We need a CNC bridge coordinate measuring machine for toolrooms and mid-size machine shops. They buy through our dealers, whose fitters also do the service, so motors and electronics must come out on site without taking the bridge off. Plan on 150 a year and €40,000 to build one, probe head included. The measuring range is 905 x 1005 x 605 mm (across, deep, high) at 250 mm/s per axis. It carries an 800 kg workpiece, and parts 550 mm high must pass under the bridge with the head fitted. Length error, to ISO 10360-2, should stay within 4 + L/200 µm (L in mm) at 20 ± 2 °C. It will stand in a measuring room next to the shop, so expect some oily dust.

Customers give us a patch of floor 1.8 x 2.1 m under a 3 m ceiling, and a floor good for a 2.5 tonne machine. They have 230 V single phase, and we may draw 750 W. Air comes at 5 bar or more, and 80 L/min is all we can ask for. The vertical axis must never press a hand with more than 140 N, and it has to stay up when power or air fails. It must take the motorised indexing head our dealers already know: 14 mm shank, 45 long, 0.65 kg, with a lead that ends in a 12 mm plug 35 long. That head takes probes up to 0.3 kg. Customers' fixtures screw down with M8.

In house we have welding, CNC milling and turning, a paint and powder line, laser and press brake, grinding, and a lapping room. Outside we have foundries, moulders, extruders, platers, forges, tube benders, printing bureaus, a board house and the usual metrology suppliers.

**Design reasoning**

## What the brief loads

I allow 109 kg for everything that moves front to back and 35 kg for carriage and ram, rotor inertia included. Both are estimates, to be weighed. At 1.5 m/s² the bridge needs 109 x 1.5 = 164 N. The table carries 7,850 N of workpiece on top of its own weight. A few micrometres of length error rule out sliding friction in the guides and any measuring through the drives.

## Which part moves

| Choice | Option | At the brief's limits | Verdict |
|---|---|---|---|
| Layout | Moving table | 800 kg x 1.5 m/s² = 1,200 N for the workpiece alone; 1,005 of table plus 1,005 of travel fills 2,010 of 2,100 mm | loses |
| | Moving bridge | 109 kg x 1.5 m/s² = 164 N whatever the part weighs; 1,829 of 2,100 mm | taken |
| Beam | Solid granite, 150 x 128 x 1,340 | 70 kg | loses |
| | Hollow aluminium, 10 mm walls | about 19 kg; carriage and ram bend it at most 343 N x 1,234³ / (48 x 69,000 x 1.31e7) = 0.015 mm | taken |
| Drives | Ball screws | three different screws, whose runout pushes the slides sideways | lose |
| | Toothed belts | one drive unit serves all axes; a belt yields sideways | taken |

The cost aim decides the drives: one set of plates, shafts, pulleys and bearings, made three times.

The bridge is guided on one side only. A granite rail, 150 wide and 80 high, stands on the left of the table. A slim leg floats on the bare granite at the right, so the two sides cannot fight each other.

## Beam height and ram length

With the head tilted level and the ram up, the lowest point is at most 215 mm below the beam: ram end, mount, head and knuckle, less 15 of upward travel. The beam's underside stands 828 above the table, which leaves 613 for the part.

The ram is 70 square and 989 long. At the bottom of its stroke its top end is still 64 above the edge of the upper pads.

## Floating on air

All slides run on flat air pads at 0.4 MPa: 7 for the bridge, 10 for the carriage, 9 for the ram. Fixed pads sit on ball studs. Opposing pads are pushed by disc springs, so rail, beam and ram need no exact width. Four magnets of 100 N over a steel strip preload the two pads that carry the column.

Each pad breathes through a 0.2 mm jewel. Choked flow at 0.5 MPa absolute is at most 1.85 L/min, so 26 pads take 48 L/min.

## Driving and stopping

Two belt stages of 18 to 60 teeth give 11.1 to 1. A 24-tooth pulley then moves the slide 120 mm a turn.

| Axis | Needed at 1.5 m/s² | Given at the belt |
|---|---|---|
| Bridge | 164 N | 2.5 A x 0.125 N m/A x 11.1 x 0.9 / 19.1 mm = 164 N |
| Carriage | 53 N | 84 N rated, 105 N at the 1.6 A limit |
| Ram | 14 kg with rotor inertia: 21 N, weight balanced | 52 N at its 0.8 A limit |
| Head | bought with its motors | 0.45 N m: 0.3 kg up to 153 mm from the pivot |

The bridge has no force to spare, so the drag of bellows and chain lowers its acceleration. At 3,000 rpm the belts would run 540 mm/s. The bridge's belt loads its pulley with twice 164 N, about 330 N, and the second stage adds about 220 N on the output wheel. The front bearing sees 330 x 89/64 + 220 x 50/64 = 631 N against a static rating of about 2.4 kN. The 12 mm shaft sees 330 x 25 / 170 mm³ = 49 MPa; C45 bears about 300 in rotating bending, or 100 with a notch factor of 3.

The current limit sits in each amplifier's hardware, so no software fault can raise the force. An air cylinder inside the ram balances it: 0.21 MPa x 286 mm² = 60 N. A 1 N m spring brake on the middle shaft holds 1 x 3.33 / 0.0191 = 175 N. Hydraulic buffers end the three slides' strokes. The bridge's takes 3.4 J over 25 mm, or about 136 N.

## Making 150 a year

| Pieces | Material | Process, and what it asks |
|---|---|---|
| Column, slider, carriage body | A356 | sand cast, then milled; draft, and core openings in the column |
| Beam, ram | 6061-T6 | extruded, ground, hard anodised, lapped |
| Leg, masts, housing rims, chain tray | 6063-T6 | extruded with their ribs and ledges |
| Air pads | 6061-T6 | turned, grooved, hard anodised, lapped |
| Drive, carriage and tower plates | 6061-T6 | milled; two of the carriage plates also need holes in their edges |
| Shafts, diamond pins | C45 | turned, milled, ground |
| Ball studs, preload screws | 42CrMo4 | turned, fine threads |
| Stand | S235 | sawn tube, welded |
| Skirts, housing ends, cabinet | DC01 | laser, edges broken, brake; powder or zinc |
| Bridge and tower covers | 5052-H32 | laser, edges broken, brake, powder |
| Beam caps, wing covers, tower cap, joystick case | ABS | moulded; draft and screw wells |

Cut from solid, the column would start as a 113 kg billet and end near 16 kg. That pays for a pattern.

## Bought in

Granite table and rail, head and probe, stylus racks, motors, belts, brake, balance cylinder, buffers, chains, bellows, power supplies and safety relay. Each slide has a 0.5 µm optical scale, so belt stretch stays out of the measurement. Rail, beam and ram each have a temperature sensor, because granite and aluminium grow differently.

## Cables and hoses

One chain in the guideway housing and one behind the beam carry power, signal, head cable and air in separate lanes. A hanging loop feeds the ram. The head's lead passes 13 mm holes in ram cap and mount. Bellows close the windows above the rail and above the beam. The beam's front and underside, the front 68 mm of its top, the ram where it comes down out of the carriage and the leg's track on the table stay bare and need wiping.

## Putting it together, and getting back in

Stand, granite and rail come first, then slider with column, leg and beam. The carriage closes round the beam, and the ram enters from the front, where two straps then close it in. The bridge's drive goes on before the bridge and the ram's before the ram; the carriage's drive, cables, covers and cabinet follow. For service, each motor comes out of its drive with its pinion on, once its belt is slackened and unhooked and four screws are out; their heads lie past the end of the drive's front plate. The cabinet stands under the guideway and slides out to the front.

## Check against the brief

Three things asked for below are not in the model yet, the light curtains, the rod clamp and a pressure switch for the balance air. All three hold up its release, and so does the test of the error map.

| Target | Verdict |
|---|---|
| 905 x 1005 x 605 | met as travel, with 2 mm of overrun at each end; with the 100 mm stylus pointing down only 431 of the height is usable, so the head must tilt for the rest; the stylus racks stand in the left 45 mm over part of the depth; the buyer must say whether that will do |
| 250 mm/s | met, motors allow 540 |
| 800 kg | met with its centre of mass within 250 mm of the table's middle, and also right over a mount, which then bears 7.2 of machine + 7.85 = 15 kN; 12 kN mounts would miss that, so they are rated 20 kN; the stand's rail under the middle mount sees at most 15,000 x 1,392 / 4 / 38,600 mm³ = 135 MPa of its 235 |
| 550 mm parts | met, 613 with the head level |
| 4 + L/200 µm | missed uncorrected: the bending beam tips the carriage, which shifts a stylus near the table by up to 16 µm, one way on the left and the other way on the right, so a length can be 2 x 16 = 32 µm out, and 905 mm allow 8.5; so each machine is measured once it is built, and its controller subtracts that error map; 2 °C off, the beam also grows 905 x 0.0236 x 2 = 43 µm, which the controller must correct too, to about 2 µm with a sensor good to 0.1 K; whether the rest stays within the limit is to be tested |
| Floor and ceiling | met, 1,609 x 1,829, 2,652 high, for the machine without its light curtains; their place is open |
| 2.5 t | met, 2,200 kg, of which granite 1,797 |
| 230 V, 750 W | met, 4.9 A x 48 V + 150 W = 385 W before supply losses |
| 5 bar, 80 L/min | met in pressure, the pads' 4 bar leave 1 for filters and regulator; met in flow if the balance regulator is bought with a bleed under 19, which is what 48 for the pads and 13 to fill the balance cylinder at full speed leave |
| 140 N on a hand | met for a steady press while the ram is balanced, 52 N, or 58 without belt losses, and also if the balance air leaks away, 58 + 60 = 118 N, where the carriage's 1.6 A would give 116 + 60 = 176 N; missed by the first knock at full speed, 0.25 x √(14 x 75,000) = 256 N on a hand that yields 75 N/mm, so light curtains must slow the ram when someone reaches in, to a speed found by test, and whether the customer's floor lets them stand far enough off to slow it in time is still to be worked out |
| Stays up | met by calculation while the belts hold, 175 N against 60; if only the balance air leaks away, the motor's 52 to 58 N may not carry the ram's 60, so it can sink until the following error closes the brake; a pressure switch on the cylinder's air must close it sooner, and that is to be tested; missed if a belt breaks and the air fails too, until the rod clamp named below is worked out |
| Head, M8 fixtures | met, 14 mm clamp bore, M8 inserts |
| Oily dust | to be tested; bellows and covers fitted, but some pad tracks are bare |
| Service on site | met for motors and electronics; the ram's rear pads need the ram out |
| €40,000 | not costed, which must be done for 150 a year before release; the shared drive unit, extrusions and bought granite serve it |

Trade-offs I accept:
- The ram's two pad rings are only 228 apart, while its end reaches 677 below the lower one.
- The belt pulls the bridge at its far left, so it yaws a little while accelerating.
- Six moulds for 150 sets a year are dear.

Hazards I do not accept:
- The brake holds through belts; a broken belt leaves only the air balance, and without air the ram then falls. A spring-closed clamp on the balance cylinder's rod must act with the brake; its room above the ram is to be worked out.
- Large sheet blanks leave the laser with sharp edges. These are broken before the press brake, so that nobody is cut.

design.py (build123d, millimetres) builds the pieces and their assembly, and ends with product, the parts list, where each made piece names the folder of its shop programs. Part 1 of 6:

FILE: design.py
"""CNC moving-bridge coordinate measuring machine, 905 x 1005 x 605, on air bearings."""

import math
from collections import defaultdict, namedtuple
from contextlib import contextmanager
from functools import cache
from itertools import product as every
from types import SimpleNamespace

from build123d import *


PX, PY, PZ = Vector(1, 0, 0), Vector(0, 1, 0), Vector(0, 0, 1)
CUT, KEEP = Mode.SUBTRACT, Mode.INTERSECT


def grid(xs, ys, zs):
    """All points with these coordinates; each is one number or several."""
    return [Vector(*p) for p in every(*(v if isinstance(v, (tuple, list)) else (v,) for v in (xs, ys, zs)))]


def both(size, middle=0):
    return (middle - size, middle + size)


def frame(origin, z=PZ, x=None):
    return Location(Plane(Vector(origin), x or (PY if abs(z.X) > 0.9 else PX), z))


# ---------------------------------------------------------------- Sizes
# Screws: ISO 261 pitches, ISO 273 clearance holes and counterbores
PITCH = {2: 0.4, 3: 0.5, 4: 0.7, 5: 0.8, 6: 1, 8: 1.25, 10: 1.5, 20: 2.5}
CLEAR = {3: 3.4, 4: 4.5, 5: 5.5, 6: 6.6, 8: 9, 10: 11}
COUNTERBORE = {3: 6.5, 4: 8, 5: 10, 6: 11, 8: 14.5}
DOWEL, DOWEL_L, DOWEL_TIGHT, DOWEL_FREE = 6, 20, 5.98, 6.02
DIAMOND, DIAMOND_LAND, DIAMOND_FLANK, DIAMOND_CHAMFER = 5.97, 1, 30, 0.5
CLINCH = {3: (4.2, 6.3, 1.5), 4: (5.4, 7.9, 2), 5: (6.4, 8.7, 2)}  # self-clinching nuts: hole, body, height
CLINCH_HOLE = {d: sizes[0] for d, sizes in CLINCH.items()}
TAPPING, TAPPING_L, TAPPING_PILOT = 4.2, 13, (3.5, 2.8)
DRAFT, SHUT_OFF = math.tan(math.radians(1)), math.tan(math.radians(3))  # of walls, and of edges along which a mould's halves shut on each other
WELL_ROOT = 1  # radius at the foot of a moulding's screw wells

# Strokes, from the parked pose: the measuring range, and an overrun at each end up to the buffer
MEASURING_RANGES, OVERRUN = ((-995, 10), (-25, 880), (-590, 15)), 2
Y_RANGE, X_RANGE, Z_RANGE = ((low - OVERRUN, high + OVERRUN) for low, high in MEASURING_RANGES)
B_RANGE, A_RANGE = (-180, 180), (0, 105)

# Table. Origin: on the floor under the middle of the bare table
TABLE_Z, TABLE_END, TABLE_RIGHT = 750, 860, 595
TABLE_LEFT, TABLE_T = -895, 250
RAIL_X, RAIL_HALF, RAIL_H, RAIL_END = -745, 75, 80, 825
RAIL_TOP = TABLE_Z + RAIL_H
RAIL_BOLTS = grid(both(61), (-690, -230, 230, 690), -15)
INSERT_D, INSERT_L, INSERT_THREAD, INSERT_SUNK = 16, 28, 20, 0.5
RACKS = grid(-490, (-86, 158), TABLE_Z)
RACK_L, RACK_H, RACK_BASE, RACK_BOLT, RACK_PORT = 242, 185, 22, Vector(0, -27, 0), 38
INSERTS = grid((-380, -120, 140, 400), (-640, -320, 0, 320, 640), TABLE_Z) + [p + RACK_BOLT for p in RACKS]

# Skirts
SHEET, BEND = 1.5, 1.5
SKIRT_Z, SKIRT_END, SKIRT_LEFT, SKIRT_RIGHT, SKIRT_SEAM = (58, 695), 874, -583, 609, 433
SKIRT_LEDGE, SKIRT_CORNER, SKIRT_LAP = 12, 8, 500
RECESS_X, RECESS_TOP, RECESS_DEEP, RECESS_BEVEL = (-492, 414), 405, 62, 43
SKIRT_TOP_SCREW_Z, LEFT_SKIRT_TOP = 652, 497
FRONT_SKIRT_SCREWS = grid(-556, -SKIRT_END, (84, 282, 480))
AIR_UNIT = Vector(SKIRT_LEFT, 420, 390)
AIR_UNIT_SCREWS = grid(both(120), 32, 0)

# Stand
TUBE, TUBE_WALL, TUBE_R, STAND_Z = 100, 4, 8, (70, 420)
LUG, LUG_W, LUG_H, LUG_WALL, LUG_Z = 75, 50, 40, 5, (96, 374)
STAND_X = (SKIRT_LEFT + SHEET + LUG + TUBE / 2, SKIRT_RIGHT - SHEET - LUG - TUBE / 2)
STAND_Y = SKIRT_END - 2 * SHEET - LUG - TUBE / 2
SIDE_RAIL_L, CROSS_RAIL_L = 2 * STAND_Y - TUBE, STAND_X[1] - STAND_X[0] - TUBE
JACK_L, ANTI_TILT_L, JACK_HOLE = 50, 70, 22
JACK, JACK_HEAD, JACK_NUT, JACK_PLATE, JACK_PLATE_T = 20, 12.5, 10, 100, 20
FLOOR_PLATE, FLOOR_PLATE_T, JACK_CUP, JACK_CUP_DEEP = (110, 160), 20, 36, 4
FEET = grid((-390, STAND_X[1]), both(STAND_Y), 0)
SUPPORTS = grid(STAND_X[0], both(560), STAND_Z[1]) + grid(STAND_X[1], 0, STAND_Z[1])
ANTI_TILT, ANTI_TILT_GAP = grid(STAND_X[1], both(560), STAND_Z[1]), 2.5
MOUNT_D, MOUNT_H = 110, 30

# Guideway housing
HOUSING_X, HOUSING_Z, HOUSING_END, HOUSING_R = (-995, -585), (540, 882), 912, 25
WINDOW_X, WINDOW_END = (-897, -612), 831
RIM_T, LIP_T, LEDGE_Z, LEDGE_W, PANEL_T, BULKHEAD_T = 3, 6, 862, 10, 2, 3
TRAY_RIGHT, TRAY_H, TRAY_HOLES, TRAY_HOLE_D = TABLE_LEFT - 2, 28, grid(-938, (120, 165, 210), HOUSING_Z[0]), 20
OUTER_RIM_PORTS, INNER_RIM_PORTS, TRAY_PORTS = ((-981, 873), (-905, 873)), ((-603, 873), (-599, 765)), ((-981, 549), (-906, 549))
BULKHEAD_FEET, BULKHEAD_FOOT_Y = (-860, -745, -630), 848
CAP_SCREW_Y, CAP_SCREW_Z = 852, (600, 820)
PANEL_SCREW_Y, PANEL_SCREW_Z, PANEL_HOLE = (-780, -390, 0, 390, 780), (561, 855), 4.8  # ISO 273 coarse, for so long a row
CAP_SWITCH, CAP_LAMP = Vector(-790, -HOUSING_END, 800), Vector(-816, -HOUSING_END, 800)
Y_BELLOWS_Z, Y_FOLD, PLEATS, CLOTH = 869, 12.5, 72, 0.4  # 1800 of cloth for 1100 of window
BULKHEAD_HOLE, GROMMET_HOLE = Vector(-966, WINDOW_END, 700), 12

# Air bearings. Every wall that carries pads stands WALL_IN to WALL_OUT off its guide face
FILM, PAD_T, PAD_PORT_Z, BALL_R, BARB_L = 0.01, 16, 6, 4, 9
ORIFICE, ORIFICE_D, ORIFICE_SUNK, GROOVE_DEEP, GROOVE_RING = 0.2, 3, 0.05, 0.07, 0.7  # the ring groove's diameter as a share of the pad's
LARGE_PAD, GUIDE_PAD, MEDIUM_PAD, SMALL_PAD = 80, 75, 60, 40  # at 0.4 MPa they lift 1440, 1270, 820 and 365 N with the film shut, and carry at most 900, 670, 480 and 190 N on 6 um or more
KEEPER_RING = (7.7, 18, 1.5)  # bore, outside, thickness: rubber that holds a pad on its ball until the guide face is there
WALL_IN, WALL_OUT = 19, 34
WALL = WALL_OUT - WALL_IN
STUD, STUD_PITCH, STUD_PROUD, STUD_KEY = 10, 1, 7, 5
STUD_THREAD, LONG_STUD_THREAD, TOMMY, TOMMY_Z = 20, 30, 3, (12, 18, 24)
PRELOAD, PRELOAD_PITCH, PRELOAD_Z, PRELOAD_KEY = 16, 1.5, (7.6, 27), 8
PLUNGER_COLLAR, PLUNGER_COLLAR_Z, PLUNGER_STEM, PLUNGER_END = 12, (3, 5), 6, 17
MANIFOLD, MANIFOLD_PORT, MANIFOLD_SCREWS = (90, 36, 14), 12, grid(both(40), 0, 14)
Springs = namedtuple("Springs", "series count t newtons")  # DIN 2093, 12.5 x 6.2
RAM_SPRINGS, LIGHT_SPRINGS, HEAVY_SPRINGS = Springs("C", 5, 0.35, 140), Springs("B", 4, 0.5, 240), Springs("A", 3, 0.7, 410)
Pad = namedtuple("Pad", "size spot up port enters springs reach", defaults=(None, WALL_OUT))

# End stops, scales and readers
STOP, STOP_AXIS, STOP_SPREAD, STOP_SCREW_X = (30, 44, 33), 24, 13, (-22.5, -7.5)
Buffer = namedtuple("Buffer", "name stroke reach tail joules")  # hydraulic; reach and tail count from the stop's face
BUFFER, BUFFER_CAP = 12, 2  # M12 x 1
LONG_BUFFER = Buffer("Long buffer", 25, 30, 90, 10)  # takes the bridge's 3.4 J at full speed with 135 N; 230 N would tip it
SHORT_BUFFER = Buffer("Buffer", 8, 20, 43, 4)  # takes the carriage's 1.1 J with 140 N, and the ram's 0.45 J
SENSOR, SENSOR_L, SENSOR_FACE = 8, 40, 2.5  # it is set to trip half way through the overrun
THERMOMETER = (20, 8, 5)
SCALE_W, SCALE_T, SCALE_CLAMP = 10, 0.3, (8, 0.6)
READER_X, READER_W, READER_Z, READER_SCREW_X = (8, 44), 14, (1, 17), (16, 36)
READER_BRACKET_W, READER_BRACKET_T = 20, 2
READER_FOOT = grid(0, both(5), 27.5)

# Drive unit, the same on all three axes. Origin: the output axis on the front plate's face
PLATE_T, DRIVE_GAP, DRIVE_HALF, STAGE = 10, 56, 35, 61.2
GAP_Z = (-PLATE_T - DRIVE_GAP, -PLATE_T)
DRIVE_BACK = GAP_Z[0] - PLATE_T
DRIVE_NOSE, FRONT_PLATE_END, BACK_PLATE_END = 38, -96, -154
EAR_Y, EAR_EDGE, EAR_X = -74, -80, (15, -35, -85)
POSTS, POST_D, SPIGOT, SPIGOT_L = [(30, -29), (30, 29), (-88, -29), (-88, 29)], 10, 8, 2
SEAT_TIGHT = 0.02  # N7 seats
Bearing = namedtuple("Bearing", "bore ring outside width shoulder")
SMALL_BEARING, LARGE_BEARING = Bearing(8, 12.5, 22, 7, 19), Bearing(12, 17.1, 28, 8, 24)
Belt = namedtuple("Belt", "pitch width land back tooth")
STAGE_BELT, AXIS_BELT = Belt(3, 15, 0.38, 0.8, 1.15), Belt(5, 15, 0.57, 1.17, 2.05)  # HTD 3M and 5M
Pulley = namedtuple("Pulley", "belt teeth flange flange_t hub hub_l length screw")
PINION = Pulley(STAGE_BELT, 18, 21, 1.2, 14, 7.5, 26.2, 3)
WHEEL = Pulley(STAGE_BELT, 60, 0, 0, 33, 7.5, 26.2, 5)  # without flanges: the belt is hooked over the pinion and slid on
AXIS_PULLEY = Pulley(AXIS_BELT, 24, 42, 1.5, 27, 8, 28, 5)
SHIM, FLAT, FLAT_L = 1, 0.5, 6.5
UPPER_HUB, LOWER_HUB = GAP_Z[1] - SHIM - WHEEL.length, GAP_Z[0] + SHIM + WHEEL.length
BELT_Z = SHIM + (AXIS_PULLEY.hub_l + AXIS_PULLEY.length) / 2
BELT_R = AXIS_PULLEY.teeth * AXIS_BELT.pitch / (2 * math.pi)
BELT_BACK = BELT_R + AXIS_BELT.back
MOTOR_D, MOTOR_FLANGE, MOTOR_FLANGE_T, MOTOR_PILOT, MOTOR_SCREW = 52, 54, 6, 22, 22
Motor = namedtuple("Motor", "case rotor length watts torque amps")  # amps: where its amplifier cuts the current off
LARGE_MOTOR, SMALL_MOTOR = Motor("Servo motor", "Motor rotor", 100, 110, 0.35, 2.5), Motor("Small servo motor", "Small motor rotor", 75, 50, 0.16, 1.6)
MOTORS, TORQUE_CONSTANT = {"Y": LARGE_MOTOR, "X": SMALL_MOTOR, "Z": SMALL_MOTOR._replace(amps=0.8)}, 0.125  # N m an ampere
MOTOR_TRAVEL = 5  # the motor slides in slots to tension the first belt
ROLLER, ROLLER_D, ROLLER_TRAVEL, ROLLER_Z = Vector(-43, -12, 0), 16, 6, (-28.5, -12)  # a roller in a slot tensions the second
ROLLER_AT_BELT = Vector(-ROLLER.X, ROLLER.Y, 0)
SPRING_BRAKE_OD = 56  # coil body's diameter
SPRING_BRAKE_L = 29  # length from the mounting face
SPRING_BRAKE_PCD = 48  # circle of the three mounting screws
SPRING_BRAKE_HOLE = 3.2  # hole for a mounting screw
SPRING_BRAKE_SLEEVE = 5.5  # diameter of the spacer sleeves round the screws
SPRING_BRAKE_FLANGE = 0  # thickness of the steel flange on z = 0; 0 if the disc rubs on the machine's own face
SPRING_BRAKE_DISC = 5  # friction disc's thickness
SPRING_BRAKE_PLATE = 3  # armature plate's thickness
SPRING_BRAKE_GAP = 0.15  # air gap when braked
SPRING_BRAKE_BORE = 8  # hub's bore, H7
SPRING_BRAKE_KEY = 2  # keyway's width
SPRING_BRAKE_KH = 1  # keyway's depth in the hub
SPRING_BRAKE_HUB = 14  # hub's outer diameter
SPRING_BRAKE_HL = 10  # hub's length
SPRING_BRAKE_WIRE = 1.3  # lead's outer diameter
BRAKE_PLATE_T = 3  # the brake's 1 N m holds 175 N at the belt; the ram weighs 60
KEY, KEY_L, KEY_SUNK = 2, 10, 1.2  # DIN 6885 A
BRAKE_KEY_Z, PINION_KEY_Z = DRIVE_BACK - BRAKE_PLATE_T - KEY_L / 2, UPPER_HUB + PINION.length / 2
IDLER_PLATE_HALF, IDLER_SLOT_X, IDLER_TRAVEL, IDLER_SLEEVE = 25, 12, 6, 31
TENSIONER_HALF, TENSIONER_OFF, TENSIONER_SCREW_X, JACK_SCREW_Y, JACK_SCREW_L = 13, 43, 7, -62, 25
CLAMP_L, CLAMP_W, CLAMP_T, CLAMP_SCREWS = 40, 32, 8, (10, 12)
LINK_T, LINK_W, LINK_REACH, LINK_FOOT = 4, 34, 45, 8

# Energy chains
CHAIN_W, CHAIN_H, CHAIN_R, CHAIN_LINK, CHAIN_WALL, CHAIN_FOOT = 40, 20, 42, 25, 1.5, 40
CHAIN_TALL = 2 * CHAIN_R + CHAIN_H
CHAIN_LOWER, Y_CHAIN_UPPER, X_CHAIN_UPPER = 100, 575, 525
CHAIN_SCREWS, BRACKET_T = (10, 30), 3
CLIP_ARM_W, CLIP_ARM_T, CLIP_ARM_REACH, CLIP_ARM_SCREWS = 20, 6, 96, grid((0, 20), 0, 0)
CLIP_REACH, CLIP_BAND, CLIP_LINER = {10: 13, 16: 16}, 0.8, 1.5  # P-clips: from the bundle to the screw
LANES = dict(power=-13, signal=-4, head=4.5, air=12.5)

# Slider and column. Origin: on the rail's top, under the slider's middle
BRIDGE_Y = 490
SLIDER = Pos(RAIL_X, BRIDGE_Y, RAIL_TOP)
SLIDER_HALF, SLIDER_END, SLIDER_LOW = RAIL_HALF + WALL_OUT, 255, -73
Y_PADS = [Pad(LARGE_PAD, Vector(0, 210 * s, 0), PZ, PY * -s, PY * s) for s in (-1, 1)]
Y_PADS += [Pad(GUIDE_PAD, Vector(RAIL_HALF * side, 222 * s, -RAIL_H / 2), PX * side, PY * -s, PY * s, HEAVY_SPRINGS if side < 0 else None) for side in (1, -1) for s in (-1, 1)]
Y_MANIFOLD = frame((0, 0, WALL_IN), -PZ, PX)
Y_SCALE_X, Y_STOP_X, Y_HOSE_Z = 46, -10, 10
Y_HOSE_HOLES = grid(-SLIDER_HALF, both(48), Y_HOSE_Z)
KEEPER_X, KEEPER_W, KEEPER_T, KEEPER_END = -60, 25, 5, 750  # magnets over a steel strip preload the two carrying pads, so that the bridge cannot rock as it speeds up
MAGNETS, MAGNET_H, MAGNET_STUD = grid(KEEPER_X, (-212, -180, 180, 212), KEEPER_T + 0.5), 7, 30
Y_READER = frame((Y_SCALE_X, SLIDER_END, 0), PZ, PY)
Y_STOPS = [frame((Y_STOP_X, BRIDGE_Y + end + s * (SLIDER_END + LONG_BUFFER.reach), 0), PZ, PY * -s) for s, end in zip((-1, 1), Y_RANGE)]
Y_THERMOMETER = frame((RAIL_X - RAIL_HALF, 808, RAIL_TOP - 20), -PX, PY)
CATCH, CATCH_Y, CATCH_SCREW_Z, CATCH_GAP = (22, 50, 30), both(120), 12, 1.5
Y_BELLOWS_END, Y_BELLOWS_SCREWS = 236, grid(both(70), 247, WALL_OUT)
ARM_L, ARM_W, ARM_BOLT_Y, ARM_FOOT_X = 62, 56, 20, (-15, -33)
Y_DRIVE = frame((RAIL_X - SLIDER_HALF - ARM_L - LINK_T - BELT_BACK, 760, TABLE_Z + PLATE_T), PZ, PY)
Y_SPAN = -1440
ARM = Pos(-SLIDER_HALF, 0, PLATE_T + BELT_Z - RAIL_H)
Y_CHAIN = frame((-932, BRIDGE_Y + CHAIN_FOOT / 2 - Y_CHAIN_UPPER, HOUSING_Z[0] + RIM_T), PZ, PY)
BEAM_Y, BEAM_Z = 450, 1578
COLUMN_Z = (WALL_OUT, BEAM_Z - RAIL_TOP)
COLUMN_LEFT, COLUMN_RIGHT, COLUMN_FRONT, COLUMN_REAR = (-95, -25), 95, (-150, -38), (160, 120)  # at foot and top
COLUMN_WALL, COLUMN_END_T, COLUMN_R, COLUMN_PARTING = 10, 16, 18, 32
COLUMN_EYES = ((60, 60), (35, 40))  # y and diameter of the core's openings in foot and top
FOOT_BOLTS, FOOT_DOWELS = grid(both(55), (-115, 5, 125), WALL_IN), grid(0, (-115, 125), WALL_OUT)
TOP_BOLTS, TOP_DOWELS = grid((0, 63), (-4, 74), COLUMN_Z[1]), grid(COLUMN_PARTING, (-10, 82), COLUMN_Z[1])
COVER_T, COVER_R, COVER_Z = 2, 16, (56, 742)
COVER_LEFT, COVER_RIGHT, COVER_FRONT, COVER_REAR = (-143, -40), 137, (-265, -98), 260  # at foot and top
COVER_POSTS, COVER_SCREW_Z, COVER_FLANGE = grid(COLUMN_RIGHT, (0, 90), (130, 690)), (120, 400, 680), 26
COLUMN_CLIP_ARM = frame((COLUMN_RIGHT, 88, 500), PX, PY)
TABLE_BOARD = frame((-940, 355, HOUSING_Z[0] + RIM_T), PZ, PY)

# Beam and leg. Origin: on the beam's lower front edge, over the middle of the bare table
BEAM = Pos(0, BEAM_Y, BEAM_Z)
BEAM_X, BEAM_H = (-780, 560), 128
BEAM_D, BEAM_WALL, BEAM_CORE_R = 150, 10, 16
LEG_W, LEG_D, LEG_R, LEG_WALL, SHOE_CLEAR = 78, 116, 8, 3, 6
LEG_AT, LEG_PORTS = Vector(BEAM_X[1] - LEG_W / 2, 88, 0), grid(both(29), (-16, 30), 0)
LEG_L = BEAM_Z - TABLE_Z - WALL_OUT
LEG_PAD = Pad(MEDIUM_PAD, Vector(), PZ, -PY, -PZ)
LEG_HOSE_Y = -48
LEG_HATCH, LEG_HATCH_R, LEG_HATCH_LAP = (56, 170), 8, (3, 15)  # in the rear face: spanner and ball-end key level the bridge through it
LEG_HATCH_SCREWS = grid(both(20), LEG_D / 2, both((LEG_HATCH[1] + LEG_HATCH_LAP[1]) / 2, WALL_OUT + LEG_HATCH[1] / 2))
GUARD_X, GUARD_W, GUARD_H, GUARD_END_L = (-590, 434), 10, 16, 29
GUARD_CLIP_X, GUARD_CLIP_L, GUARD_CLIP_AHEAD, GUARD_CLIP_UNDER = -60, 30, 6, 1
GUARD_SCREW_X, X_SCALE_Y, X_STOP_Y = (-560, -240, 80, 404), 19, 105
X_DRIVE = frame((-630, BEAM_D + WALL_OUT + LINK_T + BELT_BACK, BEAM_H + PLATE_T))
X_SPAN, BRIDGE_BOARD, X_THERMOMETER = 1170, Pos(-712, 104, BEAM_H), Pos(-760, 138, BEAM_H)
HOOD_X, HOOD_Y, HOOD_Z, HOOD_LIP_Z, HOOD_TRAY_Y = (-672, 575), (62, 325), (17, 270), 234, 188
HOOD_BRACKETS = [Pos(x, BEAM_D, HOOD_Z[0] + SHEET) for x in (-616, 506)]
HOOD_BRACKET_BOLTS, HOOD_BRACKET_SCREWS = grid(both(8), 0, 20), grid((22, 42), 55, 0)
BRIDGE_X, SHELL, CAP_WALL, CAP_LOW, CAP_NOSE = (-835, 612), 3, 3.5, -6, -700
CAP_LIP, CAP_PLAY, CAP_BOLT_Z = 17, 0.1, (30, 100)
NOSE_PROUD, NOSE_LOW, NOSE_ROOT, NOSE_PAD = 3.9, -3.8, 1.5, 8.5  # the left cap's nose: off the beam's faces, its lowest point, the radius at its root, the pads on the beam's end
X_BELLOWS_Y, X_FOLD, X_BELLOWS_Z, X_BELLOWS_ENDS = 70.5, 9, (129.3, 250), (BRIDGE_X[0] + CAP_WALL, BRIDGE_X[1] - CAP_WALL)  # 1296 of cloth for 1160 of window
GUIDE_Y, GUIDE_WALL = both(7, X_BELLOWS_Y + X_FOLD / 2), 1.2  # the bellows run in a channel below and one above
LOWER_GUIDE_X, LOWER_GUIDE_H = (-770, 556), 4
UPPER_GUIDE_X, UPPER_GUIDE_H = (HOOD_X[0] + CAP_LIP + 2, HOOD_X[1] - CAP_LIP - 2), 32

# Carriage and ram. Origin: on the ram's axis, level with the beam's underside
RAM_X, RAM_AHEAD = -482, 128
CARRIAGE = Pos(RAM_X, BEAM_Y - RAM_AHEAD, BEAM_Z)
RAM_HALF, RAM_WALL, RAM_PORT, RAM_Z = 35, 4, 27, (-69, 920)
BODY_IN, BODY_OUT, BODY_Z = RAM_HALF + WALL_IN, RAM_HALF + WALL_OUT, (-WALL_OUT, 268)
BODY_BACK, BODY_STOCK = RAM_AHEAD - WALL_IN, 3
WING_HALF, WING_Z, YOKE_HALF = 148, (30, 166), 70
YOKE_REAR, YOKE_TOP, YOKE_BAR_Y, REAR_PLATE_TOP = RAM_AHEAD + BEAM_D + WALL_IN, BEAM_H + WALL_IN, 186, 176
TOP_PLATE_BOLTS = grid((-138, -98, -42, 42, 98, 138), BODY_BACK, YOKE_TOP + WALL / 2)
BOTTOM_PLATE_BOLTS = grid(both(38), BODY_BACK, -WALL_IN - WALL / 2)
TOP_PLATE_DOWELS, BOTTOM_PLATE_DOWELS = grid(both(118), BODY_BACK, YOKE_TOP + WALL / 2), grid(both(16), BODY_BACK, -WALL_IN - WALL / 2)
REAR_PLATE_BOLTS = grid(both(30), YOKE_REAR, (YOKE_TOP + WALL / 2, -WALL_IN - WALL / 2))
X_TOP_PADS = [Pad(MEDIUM_PAD, Vector(125 * s, 158, BEAM_H), PZ, PX * -s, PX * s) for s in (-1, 1)] + [Pad(MEDIUM_PAD, Vector(0, 246, BEAM_H), PZ, PX, PX)]
X_FRONT_PADS = [Pad(MEDIUM_PAD, Vector(128 * s, RAM_AHEAD, 70), -PY, PX * -s, PX * s) for s in (-1, 1)]
X_BOTTOM_PADS = [Pad(MEDIUM_PAD, Vector(38 * s, 245, 0), -PZ, Vector(s * 0.6, 0.8, 0), PX * s, LIGHT_SPRINGS) for s in (-1, 1)] + [Pad(MEDIUM_PAD, Vector(0, 184, 0), -PZ, -PX, PX, LIGHT_SPRINGS)]
X_REAR_PADS = [Pad(MEDIUM_PAD, Vector(38 * s, RAM_AHEAD + BEAM_D, 70), PY, PZ, PX * s, LIGHT_SPRINGS) for s in (-1, 1)]
RINGS, STAGGER = (16, 244), (14, 21)
Z_SIDE_PADS = [Pad(SMALL_PAD, Vector(RAM_HALF * s, 0, z), PX * s, PZ * way, PZ * -way, RAM_SPRINGS if s > 0 else None) for z, way in zip(RINGS, (1, -1)) for s in (-1, 1)]
Z_FRONT_PADS = [Pad(SMALL_PAD, Vector(0, -RAM_HALF, z), -PY, PZ * way, PZ * -way, RAM_SPRINGS) for z, way in zip(RINGS, (1, -1))]
Z_REAR_PADS = [Pad(SMALL_PAD, Vector(x, RAM_HALF, z), PY, PZ * way, -PY, None, BODY_BACK - RAM_HALF)  # the staggered pair keeps the ram from twisting
               for x, z, way in ((STAGGER[0], RINGS[0] + STAGGER[1], 1), (-STAGGER[0], RINGS[0] - STAGGER[1], 1), (0, RINGS[1], -1))]
X_MANIFOLD, Z_MANIFOLD = frame((0, 165, YOKE_TOP), -PZ, PY), frame((0, BODY_BACK - WALL, sum(RINGS) / 2), -PY, PX)
X_HOSE_HOLES, X_READER_HOLE, Z_HOSE_HOLE = grid(both(46), 135, YOKE_TOP + WALL), Vector(66, 119, YOKE_TOP + WALL), Vector(-30, BODY_BACK, 195)
STRAP_H, STRAP_BOLTS = 48, grid(both(62), both(14), 0)
X_READER, Z_READER = frame((YOKE_HALF, RAM_AHEAD + X_SCALE_Y, 0), -PZ, PX), frame((-RAM_HALF, -27, BODY_Z[1]), -PX, PZ)
X_STOPS = [frame((RAM_X + end + s * (YOKE_HALF + SHORT_BUFFER.reach), X_STOP_Y, BEAM_H), PZ, PX * -s) for s, end in zip((-1, 1), X_RANGE)]
X_LINK = frame((42, YOKE_REAR + WALL, BEAM_H + PLATE_T + BELT_Z), PY, PX)
X_CHAIN = frame((RAM_X - CHAIN_FOOT / 2 + X_CHAIN_UPPER, 282, HOOD_Z[0] + SHEET), PZ, -PX)
X_CHAIN_BRACKET = Pos(0, YOKE_REAR + WALL, HOOD_Z[0] + SHEET + CHAIN_TALL)
X_CHAIN_BOLTS = grid(both(10), 0, -14)
X_BELLOWS_SCREWS = grid(54, both(8, 207), YOKE_TOP + WALL)
MAST_X, MAST_Y, MAST_Z, MAST_FIN_T, MAST_FIN_Y = (BODY_OUT, 81), (80, 120), (194, 1047), 5, 175
MAST_RIB_X, MAST_RIB_Y, MAST_CLIP_ARM = 44, (121, 126), frame((MAST_X[1] - MAST_FIN_T, 134, 730), -PX, PY)
MAST_BOLTS, MAST_TOP_BOLTS = grid(MAST_X[1], BODY_BACK - WALL / 2, (208, 232, 256)), grid(75, (90, 110), MAST_Z[1])
Z_DRIVE, Z_SPAN = frame((0, MAST_Y[0] - PLATE_T, 312), -PY, -PZ), -705
CAP_T, CAP_LUG_H, CAP_ARM_X, CAP_ARM_END, CAP_CABLE = 12, 40, (36, 52), 145, Vector(0, 24, 0)
HEAD_PLUG, HEAD_PLUG_L, HEAD_PLUG_HOLE = 12, 35, 13  # the plug passes cap, ram and mount
Z_THERMOMETER = frame((RAM_HALF, -20, RAM_Z[1] - 20), PX, PZ)
CAP_CLIP = frame((46, 135, RAM_Z[1] + CAP_T))
Z_STOPS = [frame((MAST_X[0], sum(MAST_Y) / 2, z + end + s * SHORT_BUFFER.reach), -PX, PZ * -s) for s, z, end in zip((-1, 1), (RAM_Z[1], RAM_Z[1] + CAP_T), Z_RANGE)]
Z_CLAMP = frame((BELT_BACK, MAST_Y[0] - PLATE_T - BELT_Z, RAM_Z[1] + CAP_T + CAP_LUG_H / 2), -PX, PZ)
CYLINDER_BORE, CYLINDER_L, CYLINDER_NOSE, CYLINDER_ROD, FLOATING_JOINT_L = 20, 660, 24, 6, 40  # 0.21 MPa over the piston carries the ram
REGULATOR, CARRIAGE_BOARD = frame((-MAST_X[0], sum(MAST_Y) / 2, 515), PX, PZ), frame((-MAST_X[0], sum(MAST_Y) / 2, 660), PX, PZ)
REGULATOR_SCREWS = [Vector(24, 11, 0) * s for s in (-1, 1)]
TOWER_HALF, TOWER_Z, TOWER_NOSE, TOWER_SHOULDER, TOWER_SEAM, TOWER_REAR = MAST_X[1] + SHEET, (-41, 1058), -94, -70, 155, 256
TOWER_BOW, TOWER_CORNER, TOWER_CAP_H, TOWER_BEVEL, TOWER_REAR_LOW = 140, 12, 16, 15, 274
TOWER_SCREW_Y, TOWER_SCREW_Z, TOWER_CAP_SCREWS = (144, 166), (320, 660, 1000), grid(both(40), 45, MAST_Z[1] + PLATE_T)
TRIM_X, TRIM_Z, TRIM_T, TRIM_RIBS = (-31, 27), (-4, 1043), 1.5, 5
WING_COVER_X, WING_COVER_FRONT, WING_COVER_TOP, WING_COVER_LOW = 185, (3, 20), (272, 250), 25
WING_STEP = 7  # off the beam's faces, so that the left cap's nose passes inside the wing cover while the buffer is pressed home
WING_SCREWS = grid(WING_HALF, (135, 165), YOKE_TOP + WALL / 2)
WIPER_T, WIPER_SCREWS = 2, grid(both(62), (-30, 60), BODY_Z[0])

# Probe head
MOUNT_HALF, MOUNT_L, SHANK, SHANK_L = 36, 69, 14, 45
KNOB_Z, LEVER_Z, MOUNT_BOLT_SUNK = 13, 30, 21
HEAD_Z = RAM_Z[0] - MOUNT_L
HEAD_HALF, HEAD_L, PIVOT_DROP, KNUCKLE_R, SWIVEL_HALF, SWIVEL_NOSE = 31, 38, 64, 28, 12.5, 27
MOUNT_SCREWS = [Vector(-3, -MOUNT_HALF, 43), Vector(-14, -MOUNT_HALF, 26)]
ADAPTER_L, PROBE_D, PROBE_L, MODULE_L, STYLUS_L, SHORT_STYLUS_L, RUBY = 40, 13.5, 30, 13, 100, 20, 4  # TP200 probe with its stylus module
MODULE_NECK, MODULE_NECK_Z = 10, (-6, -3)  # the groove by which a rack's port holds the module
PIVOT = CARRIAGE * Pos(0, 0, HEAD_Z - PIVOT_DROP)

# Cabinet. Origin: the middle of its underside
CABINET_HALF, CABINET_H, CABINET_R, CABINET_FOOT = 196.5, 442, 25, (80, 40)
CABINET_END, CHASSIS_T = 340, 2
CABINET = Pos(-783.5, -555, CABINET_FOOT[1])
CABINET_FEET = grid(both(130), both(278), 0)
PANE_X, PANE_Z, PANE_LAP, PANE_T = (-120, 146), (188, 342), 4, 3
PANE_SCREWS = grid(-130, -CABINET_END, (205, 229, 304, 328))
VENT_X, VENT_Y = (-106, 58), (-325, -150)
CHASSIS_SCREWS = grid(CABINET_HALF, (-270, 0, 290), 16)
CARD_Y, CARD_HALF, CARD_H, CARD_FEET = -215, 150, 370, grid((-110, 0, 110), -195, CHASSIS_T)
Board = namedtuple("Board", "size holes sockets")
BOARD_T, BOARD_POST, SOCKET_H = 1.6, 10, 7
AMPLIFIER = Board((84, 100), grid(both(37), both(45), 0), dict(supply=(-18, -42), motor=(18, -42), control=(0, 43)))
MOTION_BOARD = Board((200, 120), grid(both(95), both(55), 0) + grid(0, both(41), 0),
                     dict(Y=(-70, -52), X=(0, -52), Z=(70, -52), bus=(-77, 52), joystick=(-52, 52), host=(-31, 48), head=(-12, 52), safety=(14, 52), contactor=(37, 52), air=(50, 52), fan=(61, 52),
                          supply=(78, 52), valve=(88, -25), workpiece=(-88, 10)))
JUNCTION = Board((130, 40), grid(both(60), both(15), 0),
                 dict(bus=(-43, 14), onward=(-18, 14), output=(48, 14), reader=(-45, -14), second=(-25, -14), encoder=(-9, -14), heat=(10, -14), low=(22, -14), high=(34, -14), switch=(46, -14)))
AMPLIFIERS = [frame((x, CARD_Y, 100), -PY, PX) for x in (-96, 0, 96)]
MOTION = frame((0, CARD_Y, 265), -PY, PX)
Unit = namedtuple("Unit", "place size holes screw")  # bought units on the chassis floor
DRIVE_SUPPLY = Unit(frame((-115, 110, CHASSIS_T), PZ, PY), (225, 124, 41), (75, 25), 4)
LOGIC_SUPPLY = Unit(frame((20, 150, CHASSIS_T), PZ, PY), (159, 97, 30), (58.5, 38.5), 3)
CONTACTOR = Unit(frame((135, 150, CHASSIS_T), PZ, PY), (80, 45, 86), (30, 15), 4)
SAFETY_RELAY = Unit(frame((135, 45, CHASSIS_T), PZ, PY), (100, 45, 90), (40, 15), 4)
HEAD_CONTROLLER = Unit(frame((20, -95, CHASSIS_T)), (280, 140, 66), (120, 55), 4)
INLET, FAN, HARNESS_HOLE = frame((120, CABINET_END, 90), PY, PX), frame((70, CABINET_END - CHASSIS_T, 310), -PY, PX), frame((-140, CABINET_END, 370), PY, PX)
HOST_SOCKET, HOST_SOCKET_DEEP = frame((40, CABINET_END, 130), PY, PX), 30
WORKPIECE_SOCKET = frame((-10, CABINET_END, 130), PY, PX)
EARTH_STUDS, HOOD_STUD = [frame((165, 250, 0)), frame((100, 250, 0))], frame((CABINET_HALF, 270, 120), -PX)
Gland = namedtuple("Gland", "d thread across height bore nut nut_t")
HARNESS_GLAND, CORD_GLAND = Gland(50, 15, 60, 48, 35, 60, 10), Gland(12, 8, 15, 21, 7, 18, 5)
FAN_SIDE, FAN_T, FAN_SCREW, INLET_CUT, INLET_SCREW = 120, 25, 52.5, (27.5, 47.5), 20

# Joystick box. Origin: the middle of its underside
BOX_SIZE, BOX_R, BOX_BASE_Z, BOX_BASE_T = (290, 130, 46), 32, 4, 2
BOX_FEET, BOX_FOOT = grid(both(98), both(44), BOX_BASE_Z), (20, 5)
BOX = Pos(5, -500, TABLE_Z + BOX_FOOT[1] - BOX_BASE_Z)
STICKS, STICK_BUSH, STOP_BUTTON, STOP_BUSH = grid(both(92), 12, BOX_SIZE[2]), 22, Vector(38, 36, BOX_SIZE[2]), 16
KEYPAD, KEYPAD_Y, BOX_SCREWS, BOX_CORD = (116, 68), -18, grid(both(120), both(42), BOX_BASE_Z), Vector(95, BOX_SIZE[1] / 2 - 20 * DRAFT, 20)


# ---------------------------------------------------------------- Features
def outline(corners):
    """A face through corners (u, v) or (u, v, radius)."""
    with BuildSketch() as sketch:
        Polygon(*[c[:2] for c in corners], align=None)
        for u, v, *radius in corners:
            if radius and radius[0]:
                fillet(sketch.vertices().sort_by_distance((u, v, 0))[0], radius[0])
    return sketch.sketch


def oblong(us, vs, radius=0):
    return outline([(us[0], vs[0], radius), (us[1], vs[0], radius), (us[1], vs[1], radius), (us[0], vs[1], radius)])


def folded(path, thickness, radius=BEND):
    """The section of a bent sheet, which lies to the left of the path; a corner may give its own inside radius."""
    points = [Vector(*p[:2]) for p in path]
    ways = [(b - a).normalized() for a, b in zip(points, points[1:])]
    near, far = [], []
    for p, given, before, after in zip(points, path, ways[:1] + ways, ways + ways[-1:]):
        turn, inside = before.cross(after).Z, given[2] if len(given) > 2 else radius
        q = p + PZ.cross(before + after) * (thickness / (1 + before.dot(after)))
        radii = (0, 0) if abs(turn) < 1e-9 else (inside + thickness, inside)[::1 if turn > 0 else -1]
        near.append((p.X, p.Y, radii[0]))
        far.append((q.X, q.Y, radii[1]))
    return outline(near + far[::-1])


SKETCH_PLANES = {"X": (Plane.YZ, PX), "Y": (Plane.XZ, PY), "Z": (Plane.XY, PZ)}


def prism(axis, sketch, span, mode=Mode.ADD):
    """Extrudes a sketch along X (drawn in y, z), Y (x, z) or Z (x, y) between two coordinates."""
    plane, way = SKETCH_PLANES[axis]
    extrude(Pos(way * min(span)) * (plane * sketch), abs(span[1] - span[0]), way, mode=mode)


def inset(corners, by):
    """The face of counter-clockwise corners that are moved inward; their radii shrink with them, down to 1."""
    points, moved = [Vector(*c[:2]) for c in corners], []
    for before, p, after, corner in zip(points[-1:] + points[:-1], points, points[1:] + points[:1], corners):
        a, b = (p - before).normalized(), (after - p).normalized()
        q = p + PZ.cross(a + b) * (by / (1 + a.dot(b)))
        moved.append((q.X, q.Y, max(corner[2] - by, 1) if len(corner) > 2 else 0))
    return outline(moved)


def drafted(axis, corners, span, level, wall=0, mode=Mode.ADD, draft=DRAFT):
    """A prism that narrows by the draft toward the span's end; at level it lies wall inside the corners."""
    (plane, way), sense = SKETCH_PLANES[axis], math.copysign(1, span[1] - span[0])
    loft([Pos(way * s) * (plane * inset(corners, wall + draft * sense * (s - level))) for s in span], ruled=True, mode=mode)


def cones(points, way, d, length, mode=Mode.ADD):
    """Bosses or bores that widen by the draft along way."""
    with Locations(*[frame(p, way) for p in points]):
        Cone(d / 2, d / 2 + DRAFT * length, length, align=(Align.CENTER, Align.CENTER, Align.MIN), mode=mode)


def well_bores(points, way, screw):
    with BuildPart() as bores:
        cones(shifted(points, way * SHELL), way, COUNTERBORE[screw], 70)
    return bores.part


def screw_wells(points, way, screw, form):
    """Hollow bosses of a moulding, which stand on these points and open through its form."""
    with BuildPart() as wells:
        cones(points, way, COUNTERBORE[screw] + 4, 70)
        add(form, mode=KEEP)
    add(wells.part)
    fillet(edges(Select.NEW), WELL_ROOT)
    add(well_bores(points, way, screw), mode=CUT)
    drill(points, way, CLEAR[screw], SHELL)


def block(xs, ys, zs, mode=Mode.ADD):
    with Locations((sum(xs) / 2, sum(ys) / 2, sum(zs) / 2)):
        Box(*(abs(b - a) for a, b in (xs, ys, zs)), mode=mode)


def boss(points, way, d, length, mode=Mode.ADD):
    with Locations(*[frame(p, way) for p in points]):
        Cylinder(d / 2, length, align=(Align.CENTER, Align.CENTER, Align.MIN), mode=mode)


def drill(points, way, d, depth):
    """Holes from these points; threads are drawn at their major diameter."""
    boss(points, way, d, depth, CUT)


def drill_point(points, way, d):
    with Locations(*[frame(p, way) for p in points]):
        Cone(d / 2, 0, 0.3 * d, align=(Align.CENTER, Align.CENTER, Align.MIN), mode=CUT)


def countersink(points, way, d):
    with Locations(*[frame(p, way) for p in points]):
        Cone(d / 2, 0, d / 2, align=(Align.CENTER, Align.CENTER, Align.MIN), mode=CUT)


def turned(profile, mode=Mode.ADD):
    """Revolves corners (r, z) or (r, z, radius) about Z."""
    revolve(Plane.XZ * outline(profile), Axis.Z, mode=mode)


def hexagon(across, zs, mode=Mode.ADD):
    prism("Z", outline([(across / math.sqrt(3) * math.cos(k * math.pi / 3), across / math.sqrt(3) * math.sin(k * math.pi / 3)) for k in range(6)]), zs, mode)


def on(place, points):
    """Points given in a place's coordinates, in those around it."""
    return [(place * Pos(Vector(p))).position for p in points]


def up(place):
    return Plane(place).z_dir


def shifted(points, by):
    return [Vector(p) + by for p in points]


def sided(points, side):
    return [Vector(p.X * side, p.Y, p.Z) for p in points]


def corners_of(half, z=0):
    return grid(both(half[0]), both(half[1]), z)


def pad_seats(pads):
    """The fine threads for the studs and preload screws of these pads."""
    for pad in pads:
        drill([pad.spot + pad.up * pad.reach], -pad.up, PRELOAD if pad.springs else STUD, WALL + 1)


def ear_points(span):
    """Where a drive unit, its idler plate and its tensioner are screwed down, in the drive's coordinates."""
    tensioner = span - math.copysign(TENSIONER_OFF, span)
    return grid(EAR_X + both(IDLER_SLOT_X, span) + both(TENSIONER_SCREW_X, tensioner), EAR_Y, -PLATE_T)


def stop_points(stops):
    return [p for place in stops for p in on(place, grid(STOP_SCREW_X, 0, 0))]


def chain_points(upper):
    """The screws in a chain's fixed end and in its moving end."""
    return grid([CHAIN_LOWER - x for x in CHAIN_SCREWS], 0, 0), grid([upper - x for x in CHAIN_SCREWS], 0, CHAIN_TALL)


def along(pair, z, zs):
    """A size that runs straight from the first of a pair at the foot to the second at the top."""
    return pair[0] + (pair[1] - pair[0]) * (z - zs[0]) / (zs[1] - zs[0])


# ---------------------------------------------------------------- Stand and skirts
def square_tube(length, d, holes):
    """The holes vent it for welding, and let the levelling screws in."""
    with BuildPart() as tube:
        with BuildSketch():
            RectangleRounded(TUBE, TUBE, TUBE_R)
            RectangleRounded(TUBE - 2 * TUBE_WALL, TUBE - 2 * TUBE_WALL, TUBE_R - TUBE_WALL, mode=CUT)
        extrude(amount=length)
        drill(grid(TUBE / 2, 0, holes), -PX, d, 2 * TUBE_WALL)
    return tube.part


def make_stand_leg():
    length = STAND_Z[1] - STAND_Z[0]
    return square_tube(length, 6.5, length / 2)


def make_stand_side_rail():
    return square_tube(SIDE_RAIL_L, JACK_HOLE, [SIDE_RAIL_L / 2 + p.Y for p in SUPPORTS])


def make_stand_cross_rail():
    return square_tube(CROSS_RAIL_L, JACK_HOLE, FEET[0].X - STAND_X[0] - TUBE / 2)


def make_jack_plate():
    with BuildPart() as plate:
        prism("Z", oblong(both(JACK_PLATE / 2), both(JACK_PLATE / 2), TUBE_R), (0, JACK_PLATE_T))
        drill([(0, 0, 0)], PZ, JACK, JACK_PLATE_T)
    return plate.part


def make_skirt_lug():
    with BuildPart() as lug:
        with BuildSketch():
            RectangleRounded(LUG, LUG_W, 2 * LUG_WALL)
            RectangleRounded(LUG - 2 * LUG_WALL, LUG_W - 2 * LUG_WALL, LUG_WALL, mode=CUT)
        extrude(amount=LUG_H / 2, both=True)
        drill([(LUG / 2, 0, 0)], -PX, 5, LUG_WALL)
    return lug.part


def make_floor_plate():
    with BuildPart() as plate:
        prism("Z", oblong(both(FLOOR_PLATE[0] / 2), both(FLOOR_PLATE[1] / 2), 4), (0, FLOOR_PLATE_T))
        drill([(0, 0, FLOOR_PLATE_T)], -PZ, JACK_CUP, JACK_CUP_DEEP)
    return plate.part


def make_front_skirt():
    front, soffit = -SKIRT_END, RECESS_TOP + SHEET + BEND
    left, right, deep = RECESS_X[0] + 3, RECESS_X[1] - 3, RECESS_DEEP - 1
    with BuildPart() as skirt:
        prism("X", folded([(front + SKIRT_LEDGE, SKIRT_Z[1]), (front, SKIRT_Z[1]), (front, SKIRT_Z[0])], SHEET), (SKIRT_LEFT, SKIRT_SEAM - 0.5))
        block(RECESS_X, both(5, front), (0, soffit), CUT)
        prism("X", folded([(front, soffit + 5), (front, RECESS_TOP), (front + deep, RECESS_TOP)], SHEET), (left, right))  # the recess's ceiling
        for edge, inward in ((left, 1), (right, -1)):
            prism("Z", outline([(edge, front + 10), (edge, front + deep), (edge + inward * (RECESS_BEVEL - 8), front + deep)]), both(2, RECESS_TOP + 1), CUT)
        drill(FRONT_SKIRT_SCREWS, PY, CLEAR[5], SHEET)
    return skirt.part


def make_recess_panel():
    lip, back = -SKIRT_END + SHEET, -SKIRT_END + RECESS_DEEP
    with BuildPart() as panel:
        prism("Z", folded([(RECESS_X[0] - 22, lip), (RECESS_X[0], lip), (RECESS_X[0] + RECESS_BEVEL, back), (RECESS_X[1] - RECESS_BEVEL, back), (RECESS_X[1], lip), (SKIRT_LAP, lip)], SHEET), (SKIRT_Z[0], RECESS_TOP))
        block((RECESS_X[1] + 6, SKIRT_LAP), (lip, lip + SHEET), (RECESS_TOP, SKIRT_Z[1] - 8))  # backs the seam to the side skirt
        drill(grid(STAND_X[1], lip, LUG_Z), PY, CLEAR[5], SHEET)
        drill(grid(STAND_X[1], lip, SKIRT_TOP_SCREW_Z), PY, CLINCH_HOLE[5], SHEET)
    return panel.part


def skirt_path():
    return [(SKIRT_SEAM, -SKIRT_END), (SKIRT_RIGHT, -SKIRT_END), (SKIRT_RIGHT, SKIRT_END), (SKIRT_SEAM, SKIRT_END)]


def make_side_skirt():
    with BuildPart() as skirt:
        prism("Z", folded(skirt_path(), SHEET, SKIRT_CORNER), (SKIRT_Z[0], SKIRT_Z[1] - SHEET))
        for side in (-1, 1):
            drill(grid(STAND_X[1], side * SKIRT_END, LUG_Z + (SKIRT_TOP_SCREW_Z,)), PY * -side, CLEAR[5], SHEET)
        drill(grid(SKIRT_RIGHT, both(STAND_Y), LUG_Z), -PX, CLEAR[5], SHEET)
    return skirt.part

def make_skirt_ledge():
    """Welded on and ground flush: the side is longer than the brake"""
    with BuildPart() as ledge:
        r = SKIRT_CORNER + SHEET
        prism("Z", outline([(*p, radius) for p, radius in zip(skirt_path(), (0, r, r, 0))]), (-SHEET, 0))
        prism("Z", oblong((0, SKIRT_RIGHT - SKIRT_LEDGE), both(SKIRT_END - SKIRT_LEDGE), 2), (-SHEET, 0), CUT)
    return ledge.part


def make_rear_skirt():
    inside = SKIRT_END - 2 * SHEET
    with BuildPart() as skirt:
        block((SKIRT_LEFT, SKIRT_LAP), (inside, inside + SHEET), (SKIRT_Z[0], SKIRT_Z[1] - 2 * SHEET))
        drill(grid(STAND_X, inside, LUG_Z), PY, CLEAR[5], SHEET)
        drill(grid(STAND_X[1], inside, SKIRT_TOP_SCREW_Z), PY, CLINCH_HOLE[5], SHEET)
    return skirt.part


AIR_UNIT_PLACE = frame(AIR_UNIT, -PX, -PY)


def make_left_skirt():
    front = -SKIRT_END + SHEET
    with BuildPart() as skirt:
        prism("Z", folded([(SKIRT_LEFT, SKIRT_END - 3 * SHEET), (SKIRT_LEFT, front), (SKIRT_LEFT + 45, front)], SHEET), (SKIRT_Z[0], LEFT_SKIRT_TOP))
        drill(grid(SKIRT_LEFT, both(STAND_Y), LUG_Z), PX, CLEAR[5], SHEET)
        drill(shifted(FRONT_SKIRT_SCREWS, PY * SHEET), PY, CLINCH_HOLE[5], SHEET)
        drill(on(AIR_UNIT_PLACE, AIR_UNIT_SCREWS), PX, CLINCH_HOLE[5], SHEET)
    return skirt.part


def make_table_insert():
    r = INSERT_D / 2 - 0.05
    with BuildPart() as insert:
        turned([(0, 0), (r - 0.5, 0), (r, -0.5), (r, -10), (r - 1, -10), (r - 1, -14), (r, -14), (r, 0.5 - INSERT_L), (r - 0.5, -INSERT_L), (0, -INSERT_L)])  # the groove keys the resin
        drill([(0, 0, 0)], -PZ, 8, INSERT_THREAD)  # M8 x 1.25 for workholding
    return insert.part


# ---------------------------------------------------------------- Guideway housing
def rim_ports(ports):
    for side in (-1, 1):
        drill([(x, side * WINDOW_END, z) for x, z in ports], PY * -side, 4, 12)


def make_outer_rim():
    left, top, right, lip = HOUSING_X[0], HOUSING_Z[1], WINDOW_X[0], HOUSING_X[0] + PANEL_T
    under, port = top - RIM_T, OUTER_RIM_PORTS[0][1] - 5
    with BuildPart() as rim:
        prism("Y", outline([(left, top, 1), (left, under), (lip, under), (lip, 845), (lip + LIP_T, 845), (lip + LIP_T, port), (left + 19, port, 2), (left + 19, under, 2),
                            (right - 13, under, 2), (right - 13, port, 2), (right - RIM_T, port), (right - RIM_T, LEDGE_Z, 1), (right + LEDGE_W, LEDGE_Z, 1),
                            (right + LEDGE_W, LEDGE_Z + RIM_T, 1), (right, LEDGE_Z + RIM_T), (right, top, 1)]), both(WINDOW_END))
        rim_ports(OUTER_RIM_PORTS)
        drill(grid(lip, PANEL_SCREW_Y, PANEL_SCREW_Z[1]), PX, 4, LIP_T)
    return rim.part


def make_inner_rim():
    left, top, right = WINDOW_X[1], HOUSING_Z[1], HOUSING_X[1]
    under, wall, port, low = top - RIM_T, right - RIM_T, INNER_RIM_PORTS[0][1] - 5, INNER_RIM_PORTS[1][1]
    with BuildPart() as rim:
        prism("Y", outline([(left, top, 1), (left, LEDGE_Z + RIM_T), (left - LEDGE_W, LEDGE_Z + RIM_T, 1), (left - LEDGE_W, LEDGE_Z, 1), (left + RIM_T, LEDGE_Z, 1), (left + RIM_T, port),
                            (left + 14, port, 2), (left + 14, under, 2), (wall, under, 2), (wall, low + 5, 2), (right - 19, low + 5, 2), (right - 19, low - 5, 2), (wall, low - 5, 2),
                            (wall, TABLE_Z + 2), (right, TABLE_Z + 2), (right, top, 2)]), both(WINDOW_END))
        rim_ports(INNER_RIM_PORTS)
    return rim.part


def make_chain_tray():
    left, low, top = HOUSING_X[0] + PANEL_T, HOUSING_Z[0], HOUSING_Z[0] + TRAY_H
    floor, port = low + RIM_T, TRAY_PORTS[0][1] + 5
    with BuildPart() as tray:
        prism("Y", outline([(left, low, 1), (TRAY_RIGHT, low, 1), (TRAY_RIGHT, top, 1), (TRAY_RIGHT - RIM_T, top, 1), (TRAY_RIGHT - RIM_T, port), (TRAY_RIGHT - 14, port, 2), (TRAY_RIGHT - 14, floor),
                            (left + 17, floor), (left + 17, port, 2), (left + LIP_T, port), (left + LIP_T, top, 1), (left, top, 1)]), both(WINDOW_END))
        rim_ports(TRAY_PORTS)
        drill(grid(left, PANEL_SCREW_Y, PANEL_SCREW_Z[0]), PX, 4, LIP_T)
        drill(on(Y_CHAIN, chain_points(Y_CHAIN_UPPER)[0]), -PZ, CLEAR[4], RIM_T)
        drill(TRAY_HOLES, PZ, TRAY_HOLE_D, RIM_T)
        drill(on(TABLE_BOARD, JUNCTION.holes), -PZ, CLINCH_HOLE[3], RIM_T)
    return tray.part


def make_housing_panel():
    with BuildPart() as panel:
        block((0, PANEL_T), both(WINDOW_END), (HOUSING_Z[0], HOUSING_Z[1] - RIM_T - 0.5))
        drill(grid(0, PANEL_SCREW_Y, PANEL_SCREW_Z), PX, PANEL_HOLE, PANEL_T)
    return panel.part


def mirrored(part, plane):
    with BuildPart() as other:
        add(mirror(part, plane, mode=Mode.PRIVATE))
    return other.part


@cache
def make_rear_bulkhead():
    t, face = BULKHEAD_T, WINDOW_END
    left, right, top, low = HOUSING_X[0] + SHEET, HOUSING_X[1] - SHEET, HOUSING_Z[1] - 2, HOUSING_Z[0] + 2
    with BuildPart() as bulkhead:
        prism("Y", outline([(left + 2 * t, low), (TRAY_RIGHT - 1, low), (TRAY_RIGHT - 1, TABLE_Z + 2 * t, 3), (right - 2 * t, TABLE_Z + 2 * t), (right - 2 * t, top), (left + 2 * t, top)]), (face, face + t))
        prism("Z", folded([(left, face + 34), (left, face), (left + 20, face)], t, t), (CAP_SCREW_Z[0] - 25, CAP_SCREW_Z[1] + 25))
        prism("Z", folded([(right - 20, face), (right, face), (right, face + 34)], t, t), both(25, CAP_SCREW_Z[1]))
        prism("X", folded([(face, TABLE_Z + 20), (face, TABLE_Z), (TABLE_END - 2, TABLE_Z)], t, t), (BULKHEAD_FEET[0] - 15, BULKHEAD_FEET[2] + 15))
        drill([(x, face, z) for x, z in OUTER_RIM_PORTS + INNER_RIM_PORTS + TRAY_PORTS], PY, CLEAR[4], t)
        drill(grid(BULKHEAD_FEET, BULKHEAD_FOOT_Y, TABLE_Z), PZ, CLEAR[6], t)
        drill([BULKHEAD_HOLE], PY, GROMMET_HOLE, t)
        drill(grid(both(STOP_SPREAD, RAIL_X + Y_STOP_X), face, RAIL_TOP + STOP_AXIS), PY, BUFFER + 4, t)  # for the buffer's tail
        drill(grid(left, CAP_SCREW_Y, CAP_SCREW_Z), PX, CLINCH_HOLE[4], t)
        drill(grid(right, CAP_SCREW_Y, CAP_SCREW_Z[1]), -PX, CLINCH_HOLE[4], t)
    return bulkhead.part


def make_front_bulkhead():
    return mirrored(make_rear_bulkhead(), Plane.XZ)


def cap_path():
    return [(HOUSING_X[1], WINDOW_END + 0.5), (HOUSING_X[1], HOUSING_END), (HOUSING_X[0], HOUSING_END), (HOUSING_X[0], WINDOW_END + 0.5)]
